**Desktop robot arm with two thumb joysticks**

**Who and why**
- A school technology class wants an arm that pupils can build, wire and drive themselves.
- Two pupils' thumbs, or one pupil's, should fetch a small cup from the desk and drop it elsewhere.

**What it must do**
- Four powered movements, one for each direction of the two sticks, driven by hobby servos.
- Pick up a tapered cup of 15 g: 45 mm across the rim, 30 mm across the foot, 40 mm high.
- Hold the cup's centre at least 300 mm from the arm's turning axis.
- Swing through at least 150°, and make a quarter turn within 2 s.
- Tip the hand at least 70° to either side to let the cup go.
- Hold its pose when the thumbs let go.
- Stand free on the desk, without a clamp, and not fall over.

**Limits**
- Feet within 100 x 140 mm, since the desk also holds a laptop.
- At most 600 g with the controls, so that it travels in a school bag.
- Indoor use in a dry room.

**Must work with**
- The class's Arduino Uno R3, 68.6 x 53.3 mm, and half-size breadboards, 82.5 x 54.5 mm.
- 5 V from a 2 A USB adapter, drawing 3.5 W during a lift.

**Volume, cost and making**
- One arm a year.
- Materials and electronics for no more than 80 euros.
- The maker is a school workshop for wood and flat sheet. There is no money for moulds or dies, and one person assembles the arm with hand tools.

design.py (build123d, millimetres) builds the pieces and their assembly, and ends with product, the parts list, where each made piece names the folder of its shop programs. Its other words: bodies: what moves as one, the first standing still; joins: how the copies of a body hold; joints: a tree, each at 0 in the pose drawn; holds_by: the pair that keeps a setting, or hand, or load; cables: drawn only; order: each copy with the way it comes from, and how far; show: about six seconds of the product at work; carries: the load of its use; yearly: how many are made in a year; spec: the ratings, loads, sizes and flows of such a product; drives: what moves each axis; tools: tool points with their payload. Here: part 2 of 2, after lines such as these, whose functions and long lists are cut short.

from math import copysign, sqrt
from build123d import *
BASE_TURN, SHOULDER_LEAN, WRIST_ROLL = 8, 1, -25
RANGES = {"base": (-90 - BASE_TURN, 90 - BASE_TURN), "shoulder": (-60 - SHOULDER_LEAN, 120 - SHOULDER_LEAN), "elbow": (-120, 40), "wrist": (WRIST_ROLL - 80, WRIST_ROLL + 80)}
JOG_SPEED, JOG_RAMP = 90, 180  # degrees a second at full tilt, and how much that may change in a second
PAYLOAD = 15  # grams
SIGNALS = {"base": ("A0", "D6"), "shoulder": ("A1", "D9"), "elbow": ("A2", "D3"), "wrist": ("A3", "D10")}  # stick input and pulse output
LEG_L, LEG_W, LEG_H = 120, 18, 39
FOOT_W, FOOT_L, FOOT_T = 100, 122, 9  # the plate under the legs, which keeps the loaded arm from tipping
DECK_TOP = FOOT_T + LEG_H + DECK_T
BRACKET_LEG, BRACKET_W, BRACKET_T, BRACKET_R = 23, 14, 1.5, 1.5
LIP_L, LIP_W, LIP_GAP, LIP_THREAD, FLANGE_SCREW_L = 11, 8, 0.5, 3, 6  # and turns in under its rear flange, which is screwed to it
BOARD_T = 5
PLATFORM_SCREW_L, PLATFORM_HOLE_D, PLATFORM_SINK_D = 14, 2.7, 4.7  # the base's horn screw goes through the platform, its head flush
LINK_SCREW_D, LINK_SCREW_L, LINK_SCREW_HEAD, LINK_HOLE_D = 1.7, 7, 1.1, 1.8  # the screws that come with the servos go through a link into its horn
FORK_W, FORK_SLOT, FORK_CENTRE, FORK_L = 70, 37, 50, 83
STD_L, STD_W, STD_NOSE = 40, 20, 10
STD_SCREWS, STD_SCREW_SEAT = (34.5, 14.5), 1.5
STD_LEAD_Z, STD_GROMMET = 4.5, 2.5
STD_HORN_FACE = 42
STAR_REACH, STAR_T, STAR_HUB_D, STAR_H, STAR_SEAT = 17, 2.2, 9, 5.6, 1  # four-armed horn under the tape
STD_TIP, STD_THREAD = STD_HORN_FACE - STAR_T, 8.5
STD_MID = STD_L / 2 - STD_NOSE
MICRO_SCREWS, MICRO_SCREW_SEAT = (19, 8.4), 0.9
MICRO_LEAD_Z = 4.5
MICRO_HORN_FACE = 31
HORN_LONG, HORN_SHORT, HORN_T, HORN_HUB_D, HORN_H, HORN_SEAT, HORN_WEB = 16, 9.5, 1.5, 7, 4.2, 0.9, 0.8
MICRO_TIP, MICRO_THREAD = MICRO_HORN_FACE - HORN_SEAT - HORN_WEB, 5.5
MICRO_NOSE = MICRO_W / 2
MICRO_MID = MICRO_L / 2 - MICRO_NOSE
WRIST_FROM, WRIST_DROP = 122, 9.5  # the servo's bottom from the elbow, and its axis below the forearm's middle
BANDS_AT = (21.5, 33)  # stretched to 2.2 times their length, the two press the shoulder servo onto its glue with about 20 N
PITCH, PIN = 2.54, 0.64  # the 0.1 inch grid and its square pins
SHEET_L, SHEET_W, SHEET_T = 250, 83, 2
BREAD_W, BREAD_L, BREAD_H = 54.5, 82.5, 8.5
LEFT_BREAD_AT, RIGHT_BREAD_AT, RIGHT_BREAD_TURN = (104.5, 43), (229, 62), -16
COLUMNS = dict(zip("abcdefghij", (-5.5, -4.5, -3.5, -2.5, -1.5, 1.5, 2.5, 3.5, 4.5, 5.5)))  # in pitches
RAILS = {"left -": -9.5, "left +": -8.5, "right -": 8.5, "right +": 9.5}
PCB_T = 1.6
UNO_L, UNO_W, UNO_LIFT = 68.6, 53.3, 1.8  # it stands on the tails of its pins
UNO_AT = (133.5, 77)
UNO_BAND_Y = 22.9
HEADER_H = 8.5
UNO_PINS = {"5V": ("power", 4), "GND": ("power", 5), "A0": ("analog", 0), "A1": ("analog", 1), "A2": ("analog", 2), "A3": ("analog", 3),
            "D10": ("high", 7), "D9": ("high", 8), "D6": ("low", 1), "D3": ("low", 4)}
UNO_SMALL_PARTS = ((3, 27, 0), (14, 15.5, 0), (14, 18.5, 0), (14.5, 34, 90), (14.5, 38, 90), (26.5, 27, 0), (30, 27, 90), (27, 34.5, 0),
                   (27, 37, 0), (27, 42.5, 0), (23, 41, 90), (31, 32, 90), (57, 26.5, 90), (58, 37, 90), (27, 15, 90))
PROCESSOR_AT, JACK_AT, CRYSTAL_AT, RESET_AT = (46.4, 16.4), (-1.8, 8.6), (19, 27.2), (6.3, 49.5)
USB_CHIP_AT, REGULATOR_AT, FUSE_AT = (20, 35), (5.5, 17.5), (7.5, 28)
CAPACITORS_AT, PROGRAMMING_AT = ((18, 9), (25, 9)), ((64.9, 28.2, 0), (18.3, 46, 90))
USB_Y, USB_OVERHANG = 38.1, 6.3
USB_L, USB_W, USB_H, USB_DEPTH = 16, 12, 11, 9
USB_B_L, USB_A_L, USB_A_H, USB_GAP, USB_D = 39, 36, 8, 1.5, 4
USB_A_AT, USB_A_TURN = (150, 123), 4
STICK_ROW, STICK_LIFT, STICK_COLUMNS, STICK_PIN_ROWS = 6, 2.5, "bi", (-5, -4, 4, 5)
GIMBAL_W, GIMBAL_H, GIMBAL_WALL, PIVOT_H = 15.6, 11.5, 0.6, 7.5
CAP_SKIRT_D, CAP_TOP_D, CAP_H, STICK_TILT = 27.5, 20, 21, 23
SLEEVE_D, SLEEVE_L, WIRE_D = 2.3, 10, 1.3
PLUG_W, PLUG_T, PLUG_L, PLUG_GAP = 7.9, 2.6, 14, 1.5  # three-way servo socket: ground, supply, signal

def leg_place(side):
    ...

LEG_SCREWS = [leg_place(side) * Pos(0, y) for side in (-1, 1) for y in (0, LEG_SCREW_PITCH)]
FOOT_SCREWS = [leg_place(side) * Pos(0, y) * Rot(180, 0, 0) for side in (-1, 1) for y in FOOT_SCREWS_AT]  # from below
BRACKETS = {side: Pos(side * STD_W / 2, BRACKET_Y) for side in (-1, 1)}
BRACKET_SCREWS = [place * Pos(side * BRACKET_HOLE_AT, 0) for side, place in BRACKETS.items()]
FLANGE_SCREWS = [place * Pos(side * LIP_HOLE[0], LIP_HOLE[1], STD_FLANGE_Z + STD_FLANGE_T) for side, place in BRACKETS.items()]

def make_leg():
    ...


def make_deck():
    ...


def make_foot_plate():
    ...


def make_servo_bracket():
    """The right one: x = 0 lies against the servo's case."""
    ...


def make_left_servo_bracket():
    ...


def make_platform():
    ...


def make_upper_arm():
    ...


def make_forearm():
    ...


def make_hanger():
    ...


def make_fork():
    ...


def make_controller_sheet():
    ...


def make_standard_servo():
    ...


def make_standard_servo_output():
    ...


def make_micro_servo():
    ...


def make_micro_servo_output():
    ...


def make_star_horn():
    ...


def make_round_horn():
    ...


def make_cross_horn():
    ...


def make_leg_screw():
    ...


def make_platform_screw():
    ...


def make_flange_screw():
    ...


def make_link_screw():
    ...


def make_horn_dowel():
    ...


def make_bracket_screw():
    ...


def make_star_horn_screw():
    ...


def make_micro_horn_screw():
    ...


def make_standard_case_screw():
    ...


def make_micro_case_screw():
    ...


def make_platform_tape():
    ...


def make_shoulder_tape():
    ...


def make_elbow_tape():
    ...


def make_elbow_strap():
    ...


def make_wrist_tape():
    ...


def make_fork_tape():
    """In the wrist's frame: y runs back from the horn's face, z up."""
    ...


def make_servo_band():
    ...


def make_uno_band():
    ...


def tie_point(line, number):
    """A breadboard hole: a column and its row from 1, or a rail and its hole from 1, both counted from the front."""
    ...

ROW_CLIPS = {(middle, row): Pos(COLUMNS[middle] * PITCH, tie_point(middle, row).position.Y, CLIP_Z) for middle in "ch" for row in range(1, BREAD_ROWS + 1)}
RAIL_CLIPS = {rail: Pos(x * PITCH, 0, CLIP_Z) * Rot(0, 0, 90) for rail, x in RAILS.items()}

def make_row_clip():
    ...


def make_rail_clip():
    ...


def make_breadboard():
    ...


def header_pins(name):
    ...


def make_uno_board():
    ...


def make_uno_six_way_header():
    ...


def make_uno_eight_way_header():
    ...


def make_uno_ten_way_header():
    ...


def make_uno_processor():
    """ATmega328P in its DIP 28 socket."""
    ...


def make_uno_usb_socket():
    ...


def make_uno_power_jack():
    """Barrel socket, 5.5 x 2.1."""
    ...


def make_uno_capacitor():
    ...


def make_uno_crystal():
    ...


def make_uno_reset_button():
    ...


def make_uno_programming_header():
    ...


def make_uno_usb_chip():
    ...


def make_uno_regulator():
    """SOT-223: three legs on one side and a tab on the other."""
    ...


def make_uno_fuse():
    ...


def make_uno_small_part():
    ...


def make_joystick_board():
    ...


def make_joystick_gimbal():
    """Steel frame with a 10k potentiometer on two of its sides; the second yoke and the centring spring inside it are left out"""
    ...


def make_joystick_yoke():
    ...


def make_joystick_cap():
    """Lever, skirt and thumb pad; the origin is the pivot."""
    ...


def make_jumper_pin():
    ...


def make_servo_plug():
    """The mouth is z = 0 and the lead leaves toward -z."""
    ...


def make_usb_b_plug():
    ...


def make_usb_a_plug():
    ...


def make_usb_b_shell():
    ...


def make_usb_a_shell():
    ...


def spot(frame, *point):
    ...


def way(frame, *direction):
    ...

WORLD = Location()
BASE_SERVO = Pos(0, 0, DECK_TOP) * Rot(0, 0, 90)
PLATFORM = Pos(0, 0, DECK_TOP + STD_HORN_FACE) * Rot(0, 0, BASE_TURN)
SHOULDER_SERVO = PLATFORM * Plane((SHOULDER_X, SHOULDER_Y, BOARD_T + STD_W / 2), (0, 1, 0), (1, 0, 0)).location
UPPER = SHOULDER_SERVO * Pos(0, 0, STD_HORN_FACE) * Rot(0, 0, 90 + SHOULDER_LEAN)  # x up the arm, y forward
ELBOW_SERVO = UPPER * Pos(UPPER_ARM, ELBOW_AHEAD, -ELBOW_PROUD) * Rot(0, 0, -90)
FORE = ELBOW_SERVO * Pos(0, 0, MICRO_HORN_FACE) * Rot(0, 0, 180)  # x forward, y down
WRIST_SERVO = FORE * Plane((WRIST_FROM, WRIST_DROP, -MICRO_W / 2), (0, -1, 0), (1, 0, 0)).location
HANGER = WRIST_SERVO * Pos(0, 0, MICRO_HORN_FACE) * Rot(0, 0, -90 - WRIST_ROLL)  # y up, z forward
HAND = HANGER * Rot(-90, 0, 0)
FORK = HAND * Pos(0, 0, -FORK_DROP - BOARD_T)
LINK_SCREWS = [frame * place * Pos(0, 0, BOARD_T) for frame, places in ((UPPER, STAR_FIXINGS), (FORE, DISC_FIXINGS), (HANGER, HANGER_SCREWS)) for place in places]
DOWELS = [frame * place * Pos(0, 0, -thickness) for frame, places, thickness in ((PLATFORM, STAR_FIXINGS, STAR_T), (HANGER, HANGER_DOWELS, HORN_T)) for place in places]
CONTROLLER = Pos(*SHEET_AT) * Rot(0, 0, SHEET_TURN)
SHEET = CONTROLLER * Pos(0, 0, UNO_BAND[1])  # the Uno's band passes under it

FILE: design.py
BREADS = {"L": SHEET * Pos(*LEFT_BREAD_AT, SHEET_T), "R": SHEET * Pos(*RIGHT_BREAD_AT, SHEET_T) * Rot(0, 0, RIGHT_BREAD_TURN)}
STICKS = [place * Pos(0, tie_point("a", STICK_ROW).position.Y, BREAD_H + STICK_LIFT + PCB_T) for place in BREADS.values()]
UNO = SHEET * Pos(*UNO_AT, SHEET_T + UNO_LIFT + PCB_T) * Rot(0, 0, -90)
USB_B_PLUG = UNO * Plane((-USB_OVERHANG - USB_GAP, USB_Y, USB_H / 2), (0, 1, 0), (1, 0, 0)).location
USB_A_PLUG = Pos(*USB_A_AT, USB_A_H / 2) * Rot(0, 0, USB_A_TURN) * Plane.YZ.location

FACING = Vector(0, -0.65, 0.75)  # the flat side of the hanging leads and their plugs


def hanging(mouth, direction, facing=FACING):
    return Plane(mouth, Vector(direction).cross(facing), direction).location


# The plugs hang free between lead and jumpers, so the slack of both serves the joints.
# Plugs and wires are drawn where they hang at rest, and belong to the stand
PLUGS = {"base": hanging((-86, -103, 47), (-5, -4, 24)), "shoulder": hanging((-28, -87, 67), (-19, -12, 10), -FACING),
         "elbow": hanging((14, -80, 94), (-13, -21, -12), -FACING), "wrist": hanging((57, -102, 56), (-15, -13, 1))}


# ================================================================ wiring
def contact(unit, *where):
    """Where a jumper's pin is pushed in."""
    if unit == "Uno":
        name, number = UNO_PINS[where[0]]
        return UNO * Pos(*header_pins(name)[number], HEADER_H)
    if unit in BREADS:
        return BREADS[unit] * tie_point(*where)
    return PLUGS[unit] * Pos(("-", "+", "pulse").index(where[0]) * PITCH - PITCH, 0, PLUG_GAP)


# colour, one end, the other end, and the points that the wire passes over the controller
PANEL_JUMPERS = [
    ("orange", ("Uno", "5V"), ("L", "a", 30), [(141, 54, 38), (146, 79, 42), (129, 92, 46), (100, 99, 48), (88, 90, 39)]),
    ("white", ("Uno", "GND"), ("L", "left -", 24), [(127, 45, 36), (108, 58, 37), (89, 69, 32)]),
    ("black", ("L", "left -", 25), ("L", "h", 29), [(87, 78, 30), (104, 77, 30)]),
    ("white", ("L", "j", 29), ("R", "left -", 25), [(128, 78, 33), (175, 85, 37), (205, 100, 34)]),
    ("red", ("L", "left +", 22), ("L", "c", 30), [(85, 72, 34), (93, 78, 34)]),
    ("yellow", ("L", "right +", 25), ("R", "left +", 25), [(139, 80, 29), (178, 80, 31), (207, 95, 31)]),
    ("orange", ("L", "left +", 15), ("L", "right +", 4), [(80, 54, 34), (87, 70, 41), (105, 82, 43), (133, 69, 41), (137, 44, 39), (132, 24, 31)]),
    ("red", ("L", "left +", 2), ("L", "right +", 1), [(84, 3, 41), (96, -12, 38), (114, -13, 30), (126, -3, 28)]),
    ("red", ("L", "left +", 17), ("L", "a", 1), [(76, 44, 29), (71, 17, 35), (79, 3, 32)]),
    ("yellow", ("L", "left +", 1), ("L", "j", 1), [(74, 0, 29), (58, -4, 29), (50, -17, 27), (68, -42, 24), (95, -57, 20), (116, -53, 22), (116, -33, 28), (115, -9, 33)]),
    ("teal", ("L", "left -", 20), ("L", "a", 11), [(85, 66, 31), (93, 61, 36), (91, 44, 33)]),
    ("orange", ("L", "left -", 18), ("L", "j", 11), [(91, 60, 30), (111, 62, 32), (123, 49, 32), (121, 37, 29)]),
    ("blue", ("L", "a", 2), ("Uno", SIGNALS["base"][0]), [(79, 7, 35), (65, 20, 42), (69, 47, 46), (96, 65, 49), (131, 70, 48), (148, 53, 45), (143, 33, 38)]),
    ("white", ("L", "j", 2), ("Uno", SIGNALS["shoulder"][0]), [(123, 11, 32), (132, 18, 34)]),
    ("red", ("Uno", SIGNALS["elbow"][0]), ("R", "j", 2), [(145, 22, 37), (165, 25, 42), (197, 26, 42), (216, 20, 38), (229, 22, 31)]),
    ("blue", ("Uno", SIGNALS["wrist"][0]), ("R", "a", 2), [(147, 16, 33), (174, 19, 34), (196, 32, 32)]),
    ("blue", ("R", "left +", 1), ("R", "a", 1), [(192, 29, 30), (194, 16, 34), (204, 21, 34)]),
    ("yellow", ("R", "left +", 3), ("R", "j", 1), [(201, 33, 33), (212, 22, 31), (226, 18, 28)]),
    ("black", ("R", "left -", 11), ("R", "a", 11), [(196, 72, 31), (202, 81, 39), (211, 70, 35)]),
    ("brown", ("R", "left -", 23), ("R", "right -", 10), [(223, 96, 29), (233, 80, 35), (243, 58, 32)]),
    ("teal", ("R", "right -", 2), ("R", "j", 11), [(244, 32, 30), (243, 50, 35)]),
]
# the same for the jumpers of the servos, with points over the table
SERVO_JUMPERS = [
    ("yellow", ("base", "-"), ("L", "left -", 16), [(-98, -103, 70), (-120, -99, 69), (-152, -88, 61), (-168, -104, 42)]),
    ("red", ("base", "+"), ("L", "left +", 20), [(-94, -109, 67), (-109, -117, 59), (-137, -120, 41)]),
    ("teal", ("base", "pulse"), ("Uno", SIGNALS["base"][1]), [(-83, -113, 67), (-78, -136, 58), (-68, -160, 41)]),
    ("black", ("shoulder", "-"), ("R", "left -", 21), [(-48, -101, 80), (-45, -111, 76), (-30, -116, 56), (-23, -118, 38)]),
    ("yellow", ("shoulder", "+"), ("R", "left +", 21), [(-44, -103, 75), (-30, -110, 66), (-18, -117, 45)]),
    ("white", ("shoulder", "pulse"), ("Uno", SIGNALS["shoulder"][1]), [(-42, -104, 69), (-33, -113, 62), (-25, -127, 50), (-39, -146, 42), (-56, -160, 36)]),
    # the elbow's are stock jumpers of 150, 150 and 200
    ("black", ("elbow", "-"), ("R", "left -", 22), [(-1, -94, 71), (10, -66, 50), (7, -64, 34), (-4, -75, 25), (-13, -104, 37)]),
    ("yellow", ("elbow", "+"), ("R", "left +", 19), [(1, -96, 72), (12, -69, 52), (5, -75, 37), (-4, -89, 36), (-20, -117, 42)]),
    ("yellow", ("elbow", "pulse"), ("Uno", SIGNALS["elbow"][1]), [(7, -97, 75), (7, -86, 50), (0, -90, 35), (-10, -104, 33), (-23, -133, 59), (-60, -164, 46), (-65, -175, 35)]),
    ("blue", ("wrist", "-"), ("R", "left -", 17), [(32, -123, 59), (4, -143, 76), (-21, -155, 86), (-37, -145, 76), (-43, -118, 54), (-40, -110, 38), (-32, -119, 34)]),
    ("yellow", ("wrist", "+"), ("L", "left +", 8), [(28, -129, 62), (8, -148, 69), (-19, -166, 74), (-55, -184, 66), (-100, -201, 50), (-137, -191, 44), (-163, -166, 38)]),
    ("blue", ("wrist", "pulse"), ("Uno", SIGNALS["wrist"][1]), [(30, -122, 63), (3, -145, 80), (-23, -160, 92), (-41, -174, 86), (-57, -191, 74), (-58, -203, 61), (-54, -195, 50), (-58, -174, 50), (-59, -162, 40)]),
]
JUMPERS = [(colour, a, b, [spot(CONTROLLER, *p) for p in via]) for colour, a, b, via in PANEL_JUMPERS] + [(colour, a, b, [Vector(p) for p in via]) for colour, a, b, via in SERVO_JUMPERS]
JUMPER_ENDS = [end for _, a, b, _ in JUMPERS for end in (a, b)]
COLOURS = {"orange": "#f08a24", "white": "#f0f0ea", "black": "#141414", "red": "#c81e1e", "yellow": "#e8d42a", "teal": "#1f9c8c", "blue": "#1f3c9c", "brown": "#5a3320"}


def headings(points, first, last):
    return [first, *[((c - b).normalized() + (b - a).normalized()).normalized() for a, b, c in zip(points, points[1:], points[2:])], last]


def cable(diameter, colour, bodies, points, directions):
    return {"d": diameter, "finish": COLOURS[colour] + " plastic", "through": [[b, list(p), list(d)] for b, p, d in zip(bodies, points, directions)]}


def run(diameter, colour, start, via, end):
    """A cable that leaves one place along its z and comes down onto the other."""
    points = [start.position, *map(Vector, via), end.position]
    return cable(diameter, colour, ["stand"] * len(points), points, headings(points, way(start, 0, 0, 1), way(end, 0, 0, -1)))


def lead(colours, body, outlet, via, plug):
    """A servo's three wires side by side, from its outlet through (body, point) to its plug."""
    bodies = [body, *[b for b, _ in via], "stand"]
    points = [outlet.position, *[Vector(p) for _, p in via], spot(plug, 0, 0, -PLUG_L)]
    directions = headings(points, way(outlet, -1, 0, 0), way(plug, 0, 0, 1))
    facing = FACING if way(plug, 0, -1, 0).dot(FACING) > 0 else -FACING
    across = [way(outlet, 0, 1, 0), *[d.cross(facing).normalized() for d in directions[1:]]]
    across[0] *= 1 if across[0].dot(across[1]) >= 0 else -1
    return [cable(WIRE_D, colour, bodies, [p + a * WIRE_D * k for p, a in zip(points, across)], directions) for k, colour in zip((-1, 0, 1), colours)]


def free(*points):
    return [("stand", p) for p in points]


STD_OUTLET, MICRO_OUTLET = Pos(-STD_NOSE, 0, STD_LEAD_Z), Pos(1 - MICRO_NOSE, 0, MICRO_LEAD_Z)
STD_WIRES, MICRO_WIRES = ("black", "red", "white"), ("brown", "red", "orange")
LEADS = [
    *lead(STD_WIRES, "stand", BASE_SERVO * STD_OUTLET,
          free((0, -19, 61.5), (-12, -30, 61), (-33, -40, 60), (-49, -35, 56), (-56, -44, 47), (-55, -62, 37), (-57, -83, 27), (-63, -97, 24), (-76, -99, 22)), PLUGS["base"]),
    *lead(STD_WIRES, "platform", SHOULDER_SERVO * STD_OUTLET,
          [("platform", spot(PLATFORM, 18, -31, 14)), *free((33, -35, 97), (31, -46, 81), (15, -50, 75), (0, -43, 73), (-11, -30, 76), (-3, -19, 80), (12, -23, 76), (22, -39, 66), (15, -60, 62), (-2, -70, 60))], PLUGS["shoulder"]),
    *lead(MICRO_WIRES, "upper arm", ELBOW_SERVO * MICRO_OUTLET,
          [*[("upper arm", spot(UPPER, *p)) for p in ((138, 19, -6), (125, 30, -5), (96, 31, -5), (54, 29, -6))], *free((50, -32, 123), (41, -43, 108), (29, -56, 105))], PLUGS["elbow"]),
    *lead(MICRO_WIRES, "forearm", WRIST_SERVO * MICRO_OUTLET,
          [("forearm", spot(FORE, WRIST_FROM + 1, 27, -9)), ("forearm", (88, -116, 203)),
           *free((96, -86, 160), (104, -76, 118), (102, -82, 80), (94, -82, 63), (80, -84, 56))], PLUGS["wrist"]),
]
USB_CABLE = run(USB_D, "black", USB_B_PLUG * Pos(0, 0, -USB_B_L) * Rot(180, 0, 0),
                [(-51, -60, 19), (-49, -54, 41), (-33, -55, 57), (0, -53, 54), (36, -51, 52), (72, -40, 41), (91, -17, 30), (80, 11, 20), (65, 45, 11), (60, 80, 4), (76, 112, 3)],
                USB_A_PLUG * Pos(0, 0, -USB_A_L) * Rot(180, 0, 0))


def pin_places():
    return [contact(*end) for end in JUMPER_ENDS]


def case_screws(servos, middle, pattern, depth):
    return [servo * Pos(middle, 0, depth) * place * Rot(180, 0, 0) for servo in servos for place in GridLocations(*pattern, 2, 2).local_locations]


if __name__ == "__main__":
    leg, leg_screw, bracket_screw, flange_screw = make_leg(), make_leg_screw(), make_bracket_screw(), make_flange_screw()
    standard, standard_output, standard_screw = make_standard_servo(), make_standard_servo_output(), make_standard_case_screw()
    micro, micro_output, micro_screw = make_micro_servo(), make_micro_servo_output(), make_micro_case_screw()
    star, horn_screw, link_screw, dowel, servo_band = make_star_horn(), make_micro_horn_screw(), make_link_screw(), make_horn_dowel(), make_servo_band()
    breadboard, stick_board, gimbal, yoke, cap = make_breadboard(), make_joystick_board(), make_joystick_gimbal(), make_joystick_yoke(), make_joystick_cap()
    header_8, capacitor, programming, small_part = make_uno_eight_way_header(), make_uno_capacitor(), make_uno_programming_header(), make_uno_small_part()
    row_clip, rail_clip, pin, plug = make_row_clip(), make_rail_clip(), make_jumper_pin(), make_servo_plug()
    assembly = Compound(children=[
        *[Pos(0, 0, FOOT_T) * leg_place(side) * leg for side in (-1, 1)],  # Leg
        Pos(0, 0, FOOT_T + LEG_H) * make_deck(),  # Deck-1
        WORLD * make_foot_plate(),  # Foot plate-1
        *[place * leg_screw for place in (*[Pos(0, 0, DECK_TOP) * screw for screw in LEG_SCREWS], *FOOT_SCREWS)],  # Leg screw
        Pos(0, 0, DECK_TOP) * BRACKETS[1] * make_servo_bracket(),  # Servo bracket-1
        Pos(0, 0, DECK_TOP) * BRACKETS[-1] * make_left_servo_bracket(),  # Left servo bracket-1
        *[Pos(0, 0, DECK_TOP) * place * flange_screw for place in FLANGE_SCREWS],  # Flange screw
        *[Pos(0, 0, DECK_TOP + BRACKET_T) * place * bracket_screw for place in BRACKET_SCREWS],  # Bracket screw
        *[place * standard for place in (BASE_SERVO, SHOULDER_SERVO)],  # Standard servo
        *[place * Pos(0, 0, -STD_HORN_FACE) * standard_output for place in (PLATFORM, UPPER)],  # Standard servo output
        *[place * standard_screw for place in case_screws((BASE_SERVO, SHOULDER_SERVO), STD_MID, STD_SCREWS, STD_SCREW_SEAT)],  # Standard case screw
        *[place * star for place in (PLATFORM, UPPER)],  # Star horn
        PLATFORM * Pos(0, 0, BOARD_T) * make_platform_screw(),  # Platform screw-1
        UPPER * Pos(0, 0, -STAR_SEAT) * make_star_horn_screw(),  # Star horn screw-1
        *[place * link_screw for place in LINK_SCREWS],  # Link screw
        *[place * dowel for place in DOWELS],  # Horn dowel
        PLATFORM * make_platform(),  # Platform-1
        PLATFORM * make_platform_tape(),  # Platform tape-1
        *[PLATFORM * Pos(x, 0) * servo_band for x in BANDS_AT],  # Servo band
        UPPER * make_upper_arm(),  # Upper arm-1
        UPPER * make_shoulder_tape(),  # Shoulder tape-1
        UPPER * make_elbow_strap(),  # Elbow strap-1
        *[place * micro for place in (ELBOW_SERVO, WRIST_SERVO)],  # Micro servo
        *[place * Pos(0, 0, -MICRO_HORN_FACE) * micro_output for place in (FORE, HANGER)],  # Micro servo output
        *[place * micro_screw for place in case_screws((ELBOW_SERVO, WRIST_SERVO), MICRO_MID, MICRO_SCREWS, MICRO_SCREW_SEAT)],  # Micro case screw
        FORE * make_round_horn(),  # Round horn-1
        HANGER * make_cross_horn(),  # Cross horn-1
        *[place * Pos(0, 0, -HORN_SEAT) * horn_screw for place in (FORE, HANGER)],  # Micro horn screw
        FORE * make_forearm(),  # Forearm-1
        FORE * make_elbow_tape(),  # Elbow tape-1
        FORE * make_wrist_tape(),  # Wrist tape-1
        HANGER * make_hanger(),  # Hanger-1
        FORK * make_fork(),  # Fork-1
        HAND * make_fork_tape(),  # Fork tape-1
        SHEET * make_controller_sheet(),  # Controller sheet-1
        *[place * breadboard for place in BREADS.values()],  # Breadboard
        *[bread * place * row_clip for bread in BREADS.values() for place in ROW_CLIPS.values()],  # Row clip
        *[bread * place * rail_clip for bread in BREADS.values() for place in RAIL_CLIPS.values()],  # Rail clip
        *[place * stick_board for place in STICKS],  # Joystick board
        *[place * gimbal for place in STICKS],  # Joystick gimbal
        *[place * Pos(0, 0, PIVOT_H) * yoke for place in STICKS],  # Joystick yoke
        *[place * Pos(0, 0, PIVOT_H) * cap for place in STICKS],  # Joystick cap
        UNO * make_uno_board(),  # Uno board-1
        *[UNO * Pos(*header_pins(name)[0]) * header_8 for name in ("power", "low")],  # Uno eight-way header
        UNO * Pos(*header_pins("analog")[0]) * make_uno_six_way_header(),  # Uno six-way header-1
        UNO * Pos(*header_pins("high")[0]) * make_uno_ten_way_header(),  # Uno ten-way header-1
        UNO * Pos(*PROCESSOR_AT) * make_uno_processor(),  # Uno processor-1
        UNO * Pos(-USB_OVERHANG, USB_Y) * make_uno_usb_socket(),  # Uno USB socket-1
        UNO * Pos(*JACK_AT) * make_uno_power_jack(),  # Uno power jack-1
        *[UNO * Pos(*at) * capacitor for at in CAPACITORS_AT],  # Uno capacitor
        UNO * Pos(*CRYSTAL_AT) * make_uno_crystal(),  # Uno crystal-1
        UNO * Pos(*RESET_AT) * make_uno_reset_button(),  # Uno reset button-1
        *[UNO * Pos(x, y) * Rot(0, 0, turn) * programming for x, y, turn in PROGRAMMING_AT],  # Uno programming header
        UNO * Pos(*USB_CHIP_AT) * make_uno_usb_chip(),  # Uno USB chip-1
        UNO * Pos(*REGULATOR_AT) * make_uno_regulator(),  # Uno regulator-1
        UNO * Pos(*FUSE_AT) * make_uno_fuse(),  # Uno fuse-1
        *[UNO * Pos(x, y) * Rot(0, 0, turn) * small_part for x, y, turn in UNO_SMALL_PARTS],  # Uno small part
        SHEET * Pos(UNO_AT[0] + UNO_BAND_Y, 0) * make_uno_band(),  # Uno band-1
        *[place * plug for place in PLUGS.values()],  # Servo plug
        *[place * pin for place in pin_places()],  # Jumper pin
        USB_B_PLUG * make_usb_b_plug(),  # USB B plug-1
        USB_B_PLUG * make_usb_b_shell(),  # USB B shell-1
        USB_A_PLUG * make_usb_a_plug(),  # USB A plug-1
        USB_A_PLUG * make_usb_a_shell(),  # USB A shell-1
    ])


# ================================================================ product
def copies(name, *numbers):
    return [f"{name}-{n}" for n in numbers]


def bought(name, finish, material, grams, **more):
    return {"bought": name, "finish": finish, "material": material, "grams": grams, **more}


def tapped(d, pitch, tip, depth):
    return [{"male": False, "d": d, "pitch": pitch, "from": [0, 0, tip], "to": [0, 0, tip - depth]}]


def male(d, pitch, length, start=0):
    return [{"male": True, "d": d, "pitch": pitch, "from": [0, 0, -start], "to": [0, 0, -length]}]


def put(names, frame=WORLD, direction=(0, 0, 1), travel=30):
    return {"put": names, "from": list(way(frame, *direction)), "travel": travel}


def wound(name):
    return {"put": [name], "in_place": "wound"}


def hinge(name, on, moves, frame, span):
    return {"name": name, "type": "hinge", "on": on, "moves": moves, "at": list(frame.position), "axis": list(way(frame, 0, 0, 1)), "range": list(span)}


def steered(*poses):
    """The sticks are tilted while their axes run to each pose, and stand upright at the end. An axis's speed goes with the square of the tilt."""
    sticks = {"base": "left stick lean", "shoulder": "left stick push", "elbow": "right stick push", "wrist": "right stick lean"}
    steps, now = [], dict.fromkeys(sticks, 0)
    for pose in poses:
        turns = {axis: pose.get(axis, angle) - angle for axis, angle in now.items()}
        longest = max(map(abs, turns.values()))
        steps += [{"move": {sticks[axis]: round(copysign(STICK_TILT * sqrt(abs(turn) / longest), turn)) for axis, turn in turns.items()}, "seconds": 0.1},
                  {"move": pose, "seconds": round(longest / JOG_SPEED + JOG_SPEED / JOG_RAMP, 1)}]
        now.update(pose)
    return [*steps, {"move": dict.fromkeys(sticks.values(), 0), "seconds": 0.1}]


def host(end):
    """The copy that a jumper's pin stands in."""
    if end[0] == "Uno":
        return {"power": "Uno eight-way header-1", "low": "Uno eight-way header-2", "analog": "Uno six-way header-1", "high": "Uno ten-way header-1"}[UNO_PINS[end[1]][0]]
    if end[0] in PLUGS:
        return f"Servo plug-{list(PLUGS).index(end[0]) + 1}"
    bread, line, number = end
    name, clips, key = ("Rail clip", RAIL_CLIPS, line) if line in RAILS else ("Row clip", ROW_CLIPS, ("c" if COLUMNS[line] < 0 else "h", number))
    return f"{name}-{list(BREADS).index(bread) * len(clips) + list(clips).index(key) + 1}"


def breadboard_unit(n):
    return [f"Breadboard-{n}", *[f"{name}-{(n - 1) * len(clips) + k + 1}" for name, clips in (("Row clip", ROW_CLIPS), ("Rail clip", RAIL_CLIPS)) for k in range(len(clips))]]


STANDARD = "standard hobby servo 40 x 20 x 36, 4.8 to 6 V, 0.4 N m at 5 V"
MICRO = "SG90 micro hobby servo, 4.8 to 6 V, 0.18 N m at 5 V"
ARDUINO = "Arduino Uno R3 controller board 5 V"
JOYSTICK = "two-axis thumb joystick on a breadboard carrier 25.4 x 38, two 10k potentiometers, spring centred"
BREADBOARD = "solderless breadboard, 400 tie points, adhesive back"
USB = "USB 2.0 cable A to B, 5 V, 2 A"
BLACK, CREAM, NYLON = "#141416 plastic", "#e6dfb4 card", "#eeeef0 plastic"
BOARDS = ("Platform", "Upper arm", "Forearm", "Hanger", "Fork")
TAPES = {"Platform tape": 0.4, "Shoulder tape": 0.6, "Elbow strap": 0.1, "Elbow tape": 0.5, "Wrist tape": 0.4, "Fork tape": 0.3}
UNO_PARTS = {"Uno board": ("#134a8e plastic", "FR4", 11, 1), "Uno eight-way header": (BLACK, "PBT-GF30", 0.7, 2), "Uno six-way header": (BLACK, "PBT-GF30", 0.5, 1),
             "Uno ten-way header": (BLACK, "PBT-GF30", 0.9, 1), "Uno processor": (BLACK, "PBT-GF30", 3.5, 1), "Uno USB socket": ("nickel", "steel DC01", 3.2, 1),
             "Uno power jack": (BLACK, "PBT-GF30", 1.4, 1), "Uno capacitor": ("aluminium", "aluminium 5052-H32", 0.3, 2), "Uno crystal": ("nickel", "steel DC01", 0.5, 1),
             "Uno reset button": ("nickel", "steel DC01", 0.2, 1), "Uno programming header": (BLACK, "PBT-GF30", 0.3, 2), "Uno USB chip": (BLACK, "PBT-GF30", 0.07, 1),
             "Uno regulator": (BLACK, "PBT-GF30", 0.1, 1), "Uno fuse": ("brass", "brass C260", 0.05, 1), "Uno small part": ("#d8d2b8 plastic", "PBT-GF30", 0.01, len(UNO_SMALL_PARTS))}
UNO_COPIES = [copy for name, (*_, count) in UNO_PARTS.items() for copy in copies(name, *range(1, count + 1))]
PIN_COPIES = copies("Jumper pin", *range(1, len(JUMPER_ENDS) + 1))

product = {
    "name": "Four-servo foam-board robot arm with two joysticks",
    "yearly": 1,  # a school project
    "pieces": {
        "Leg": {"folder": "leg", "material": "pine", "finish": "pine"},
        "Deck": {"folder": "deck", "material": "plywood", "finish": "oak"},  # oak-faced
        "Foot plate": {"folder": "foot_plate", "material": "plywood", "finish": "oak"},
        "Servo bracket": {"folder": "servo_bracket", "material": "galvanised steel DX51D", "finish": "zinc steel"},
        "Left servo bracket": {"folder": "left_servo_bracket", "material": "galvanised steel DX51D", "finish": "zinc steel"},
        **{name: {"folder": name.lower().replace(" ", "_"), "material": "foam", "finish": "#2b2f36 card", "inside": "white plastic"} for name in BOARDS},  # paper-faced foam board
        "Controller sheet": {"folder": "controller_sheet", "material": "acrylic", "finish": "clear"},
        "Leg screw": {"bought": "WOOD 3.5x25", "finish": "blackened steel"},
        "Bracket screw": {"bought": "TAPPING 2.9x9.5"},
        "Flange screw": {"bought": "washer-head machine screw M3 x 6", "finish": "zinc steel", "material": "cold-heading steel C10C", "threads": male(LIP_THREAD, 0.5, FLANGE_SCREW_L)},
        "Link screw": {"bought": "washer-head tapping screw 1.7 x 7 for servo horns", "finish": "zinc steel", "material": "cold-heading steel C10C", "threads": male(LINK_SCREW_D, -0.5, LINK_SCREW_L)},
        "Horn dowel": {"bought": "ISO2338 1.2x5"},
        "Platform screw": {"bought": "countersunk cross-recess screw M2.5 x 14", "finish": "blackened steel", "material": "cold-heading steel C10C", "threads": male(2.5, 0.45, PLATFORM_SCREW_L, 1.5)},
        "Star horn screw": {"bought": "ISO7045 M2.5x8", "finish": "blackened steel"},
        "Micro horn screw": {"bought": "ISO7045 M2x5"},
        "Standard servo": bought(STANDARD, BLACK, "ABS", 33),
        "Standard servo output": bought(STANDARD, NYLON, "PA6", 1, threads=tapped(2.5, 0.45, STD_TIP, STD_THREAD)),
        "Standard case screw": bought(STANDARD, "nickel", "steel DC01", 0.6),
        "Micro servo": bought(MICRO, "#14239a plastic", "PC", 8.2),
        "Micro servo output": bought(MICRO, NYLON, "acetal (POM)", 0.4, threads=tapped(2, 0.4, MICRO_TIP, MICRO_THREAD)),
        "Micro case screw": bought(MICRO, "nickel", "steel DC01", 0.1),
        "Star horn": bought("four-armed servo horn, 25-tooth spline", BLACK, "PA6", 1.1),
        "Round horn": bought("round micro servo horn, 20 across, 20-tooth spline", NYLON, "PA6", 0.7),
        "Cross horn": bought("SG90 cross horn, 20-tooth spline", NYLON, "PA6", 0.4),
        **{name: bought(f"masking tape 24 mm, for the {name.lower()}", CREAM, "card", grams, flexible=True) for name, grams in TAPES.items()},
        "Servo band": bought("heavy rubber band, 32 x 3.2 x 1.6", "#e8e0cc rubber", "rubber", 0.3),
        "Uno band": bought("rubber band, size 30", "#cdb89a rubber", "rubber", 0.3),
        "Breadboard": bought(BREADBOARD, "#eeeac0 plastic", "ABS", 26),
        "Row clip": bought(BREADBOARD, "nickel", "phosphor bronze", 0.14),
        "Rail clip": bought(BREADBOARD, "nickel", "phosphor bronze", 0.8),
        "Joystick board": bought(JOYSTICK, "#16246e plastic", "FR4", 3.5),
        "Joystick gimbal": bought(JOYSTICK, "zinc steel", "steel DC01", 5.5),
        "Joystick yoke": bought(JOYSTICK, NYLON, "acetal (POM)", 0.4),
        "Joystick cap": bought(JOYSTICK, "#1c1d20 plastic", "ABS", 2.5),
        **{name: bought(ARDUINO, finish, material, grams) for name, (finish, material, grams, _) in UNO_PARTS.items()},
        "Servo plug": bought("servo lead socket, 3 ways at 2.54 mm, 3 A", BLACK, "PA6", 0.4),
        "Jumper pin": bought("pin of a breadboard jumper wire, 0.64 square, 3 A", BLACK, "brass C260", 0.1),  # the pin and its moulded sleeve as one piece
        "USB B plug": bought(USB, BLACK, "PVC", 5),
        "USB B shell": bought(USB, "nickel", "steel DC01", 1.5),
        "USB A plug": bought(USB, BLACK, "PVC", 4),
        "USB A shell": bought(USB, "nickel", "steel DC01", 1.5),
    },
    "bodies": {
        "stand": ["Deck-1"],  # all that stands still is counted with it; the controller lies loose on the table, and has no part in WEIGHTS or FOOTHOLD
        "platform": ["Platform-1", "Platform tape-1", "Standard servo output-1", "Star horn-1", "Platform screw-1", *copies("Horn dowel", 1, 2, 3, 4), "Standard servo-2",
                     *copies("Standard case screw", 5, 6, 7, 8), *copies("Servo band", 1, 2)],
        "upper arm": ["Upper arm-1", "Shoulder tape-1", "Elbow strap-1", "Standard servo output-2", "Star horn-2", "Star horn screw-1", *copies("Link screw", 1, 2, 3, 4),
                      "Micro servo-1", *copies("Micro case screw", 1, 2, 3, 4)],
        "forearm": ["Forearm-1", "Elbow tape-1", "Wrist tape-1", "Micro servo output-1", "Round horn-1", "Micro horn screw-1", *copies("Link screw", 5, 6, 7, 8),
                    "Micro servo-2", *copies("Micro case screw", 5, 6, 7, 8)],
        "fork": ["Hanger-1", "Fork-1", "Fork tape-1", "Micro servo output-2", "Cross horn-1", "Micro horn screw-2", "Link screw-9", "Horn dowel-5"],
        "left yoke": ["Joystick yoke-1"], "left stick": ["Joystick cap-1"],
        "right yoke": ["Joystick yoke-2"], "right stick": ["Joystick cap-2"],
    },

    "joins": [
        # Hot glue lies under the shoulder servo, the elbow servo's flanges, the horns and the hanger. At stall it bears 0.06 MPa under the shoulder servo and,
        # were there no screws or dowels, 0.23 at a star horn and 0.12 at the round one. At the cross horn the payload gives 0.07;
        # a knock on the tines gives 1 N before the elbow yields, which is 7 N on the hanger's screw
        ["Standard servo-2", "Platform-1", "glue"], ["Micro servo-1", "Upper arm-1", "glue"],
        ["Star horn-1", "Platform-1", "glue"], ["Star horn-2", "Upper arm-1", "glue"], ["Round horn-1", "Forearm-1", "glue"],
        ["Cross horn-1", "Hanger-1", "glue"], ["Hanger-1", "Fork-1", "glue"],
        *[[copy, "Star horn-1", "press"] for copy in copies("Horn dowel", 1, 2, 3, 4)], ["Horn dowel-5", "Cross horn-1", "press"],
        # the tape sticks by its own adhesive, with no glue added
        *[[tape + "-1", copy, "glue"] for tape, stuck in {
            "Platform tape": ("Platform-1", "Star horn-1"), "Shoulder tape": ("Upper arm-1", "Star horn-2"),
            "Elbow strap": ("Upper arm-1", "Micro servo-1"), "Elbow tape": ("Forearm-1", "Round horn-1"),
            "Wrist tape": ("Forearm-1", "Micro servo-2"), "Fork tape": ("Hanger-1", "Fork-1", "Cross horn-1")}.items() for copy in stuck],
        # the horns are pushed on by hand; the spline carries the torque and the screw keeps them on
        ["Star horn-1", "Standard servo output-1", "press"], ["Star horn-2", "Standard servo output-2", "press"],
        ["Round horn-1", "Micro servo output-1", "press"], ["Cross horn-1", "Micro servo output-2", "press"],
        # the rubber bands are closed loops, stretched on over the end of platform and sheet, neither wound nor knotted
        *[[loop, copy, "tie"] for loop in copies("Servo band", 1, 2) for copy in ("Standard servo-2", "Platform tape-1")],
        ["Uno band-1", "Uno board-1", "tie"], ["Uno band-1", "Controller sheet-1", "tie"],
        *[[copy, "Uno board-1", "solder"] for copy in UNO_COPIES[1:]],
        *[[f"Breadboard-{n}", "Controller sheet-1", "glue"] for n in (1, 2)],  # by their adhesive backs
        # pins and the USB plug sit in spring contacts and pull out by hand
        *[[f"Joystick board-{n}", host((bread, column, STICK_ROW + row)), "press"] for n, bread in enumerate(BREADS, 1) for column in STICK_COLUMNS for row in STICK_PIN_ROWS],
        *[[copy, host(end), "press"] for copy, end in zip(PIN_COPIES, JUMPER_ENDS)],
        ["USB B shell-1", "Uno USB socket-1", "press"],
    ],
    "joints": [
        hinge("base", "stand", "platform", PLATFORM, RANGES["base"]),
        hinge("shoulder", "platform", "upper arm", UPPER, RANGES["shoulder"]),
        hinge("elbow", "upper arm", "forearm", FORE, RANGES["elbow"]),
        hinge("wrist", "forearm", "fork", HANGER, RANGES["wrist"]),
        # a thumb tilts each stick, and its own spring brings it back to the middle
        *[{**hinge(f"{side} stick {move}", on, f"{side} {moves}", place * Pos(0, 0, PIVOT_H) * turn, [-STICK_TILT, STICK_TILT]), "holds_by": "hand"}
          for side, place in zip(("left", "right"), STICKS)
          for move, on, moves, turn in (("push", "stand", "yoke", Rot(0, 90, 0)), ("lean", f"{side} yoke", "stick", Rot(-90, 0, 0)))],
    ],
    # Peak is the stall torque, and half of it is rated; speeds are the servos' own, without load, and the program asks no more than JOG_SPEED.
    "drives": [
        {"joint": "base", "by": ["Standard servo-1", "Standard servo output-1"], "rated": 0.2, "peak": 0.4, "speed": 300, "brake": False},
        {"joint": "shoulder", "by": ["Standard servo-2", "Standard servo output-2"], "rated": 0.2, "peak": 0.4, "speed": 300, "brake": False},
        {"joint": "elbow", "by": ["Micro servo-1", "Micro servo output-1"], "rated": 0.09, "peak": 0.18, "speed": 600, "brake": False},
        {"joint": "wrist", "by": ["Micro servo-2", "Micro servo output-2"], "rated": 0.09, "peak": 0.18, "speed": 600, "brake": False},
    ],
    "tools": [{"on": "Fork-1", "at": list(spot(FORK, 0, -FORK_CENTRE, BOARD_T)), "payload_kg": PAYLOAD / 1000}],
    "carries": [{"on": ["Fork-1"], "newtons": 0.15}],
    # One rail, 5 V: a USB mains adapter of 2 A at the A plug (a computer's 0.5 A port is too weak; the adapter isn't drawn), the USB cable,
    # the Uno's resettable fuse (holds 0.5 A, trips at 1 A), its 5V and GND pins, the rails of both breadboards.
    # It carries 0.3 A with the fork empty, 0.5 A holding the payload at full reach, and 0.7 A for the two seconds of a lift. A servo takes its stall current, 0.7 A,
    # only on a jump in its pulses or when blocked: the program wakes them one at a time, ramps every move and keeps the fork off the table.
    # Wires and plugs (3 A) bear all four stalled. The fuse opens on two, which guards the breadboards' contacts (1 A); so, peak torque is for one axis at a time.
    # Each servo has its driver and potentiometer inside, and takes pulses at 50 Hz, 1.5 ms in the middle and 0.01 ms a degree, through its lead and three jumpers:
    #   base D6, shoulder D9, elbow D3, wrist D10; supply and ground from the rails.
    # Left stick: A0 base, A1 shoulder. Right stick: A2 elbow, A3 wrist; supply on row 1, wipers on row 2, ground on row 11.
    # There is no brake and no stop button
    "cables": [*LEADS, USB_CABLE, *[run(WIRE_D, colour, contact(*a) * Pos(0, 0, SLEEVE_L), via, contact(*b) * Pos(0, 0, SLEEVE_L)) for colour, a, b, via in JUMPERS]],
    "order": [  # each servo is set to its middle with a 1.5 ms pulse before its horn goes on
        {"put": copies("Leg", 1, 2)}, put(["Deck-1"]), put(copies("Leg screw", 1, 2, 3, 4)),
        put(["Foot plate-1"], direction=(0, 0, -1)), put(copies("Leg screw", 5, 6, 7, 8), direction=(0, 0, -1)),
        {"group": "base servo", "steps": [{"put": ["Standard servo-1", "Standard servo output-1", *copies("Standard case screw", 1, 2, 3, 4)]},
                                          put(["Servo bracket-1"], direction=(1, 0, 0)), put(["Left servo bracket-1"], direction=(-1, 0, 0)), put(copies("Flange screw", 1, 2))]},
        put(["@base servo"]), put(copies("Bracket screw", 1, 2)),
        {"group": "platform", "steps": [{"put": ["Star horn-1"]}, put(copies("Horn dowel", 1, 2, 3, 4)), put(["Platform-1"]), wound("Platform tape-1")]},
        put(["@platform"]), put(["Platform screw-1"]),
        # the shoulder servo is glued down with its gear cap at the platform's end, and the bands hold it while the glue sets
        put(["Standard servo-2", "Standard servo output-2", *copies("Standard case screw", 5, 6, 7, 8)]), wound("Servo band-1"), wound("Servo band-2"),
        {"group": "upper arm", "steps": [{"put": ["Star horn-2"]}, put(["Upper arm-1"], UPPER), put(copies("Link screw", 1, 2, 3, 4), UPPER), wound("Shoulder tape-1"),
                                         put(["Micro servo-1", "Micro servo output-1", *copies("Micro case screw", 1, 2, 3, 4)], UPPER), wound("Elbow strap-1")]},
        put(["@upper arm"], UPPER), put(["Star horn screw-1"], UPPER),
        {"group": "forearm", "steps": [{"put": ["Round horn-1"]}, put(["Forearm-1"], FORE), put(copies("Link screw", 5, 6, 7, 8), FORE), wound("Elbow tape-1"),
                                       put(["Micro servo-2", "Micro servo output-2", *copies("Micro case screw", 5, 6, 7, 8)], FORE, (0, 0, -1)), wound("Wrist tape-1")]},
        put(["@forearm"], FORE), put(["Micro horn screw-1"], FORE),
        {"group": "fork", "steps": [{"put": ["Cross horn-1"]}, put(["Horn dowel-5"], HANGER), put(["Hanger-1"], HANGER), put(["Link screw-9"], HANGER),
                                    put(["Fork-1"], FORK, (0, 0, -1)), wound("Fork tape-1")]},
        put(["@fork"], HANGER), put(["Micro horn screw-2"], HANGER),
        {"group": "controller", "steps": [
            {"put": ["Controller sheet-1"]}, put(UNO_COPIES), wound("Uno band-1"), put(breadboard_unit(1)), put(breadboard_unit(2)),
            *[put([f"Joystick {part}-{n}" for part in ("board", "gimbal", "yoke", "cap")]) for n in (1, 2)],
            *[put([copy]) for copy, end in zip(PIN_COPIES, JUMPER_ENDS) if end[0] not in PLUGS],
            put(["USB B plug-1", "USB B shell-1"], USB_B_PLUG, (0, 0, -1), 15)]},
        put(["@controller"], direction=(0, -1, 0), travel=60),
        put(copies("Servo plug", 1, 2, 3, 4), travel=10),
        *[put([copy], PLUGS[end[0]], travel=10) for copy, end in zip(PIN_COPIES, JUMPER_ENDS) if end[0] in PLUGS],
        put(["USB A plug-1", "USB A shell-1"]),
    ],
    # the stand isn't clamped. Without the controller, stand and arm weigh 345 g, and the foot plate holds them up in every pose, with 15 g stretched out to the side too.
    # The program also works out their centre of mass fifty times a second and never lets it within FOOTHOLD of the feet's outline.
    "show": steered(
        {"base": 6, "shoulder": 58, "elbow": -25, "wrist": WRIST_ROLL},  # tips down to the table
        {"shoulder": 116, "elbow": -117},  # slide them along it, round a small cup with a rim, until the fork lies flat
        {"shoulder": -15, "elbow": 14},  # lift, with the fork level
        {"base": 70, "shoulder": -35, "elbow": 34},  # draw in and swing round
        {"wrist": 45}),  # tip out
    "spec": {"grams": 545, "volts": 5, "watts": 3.5},
}
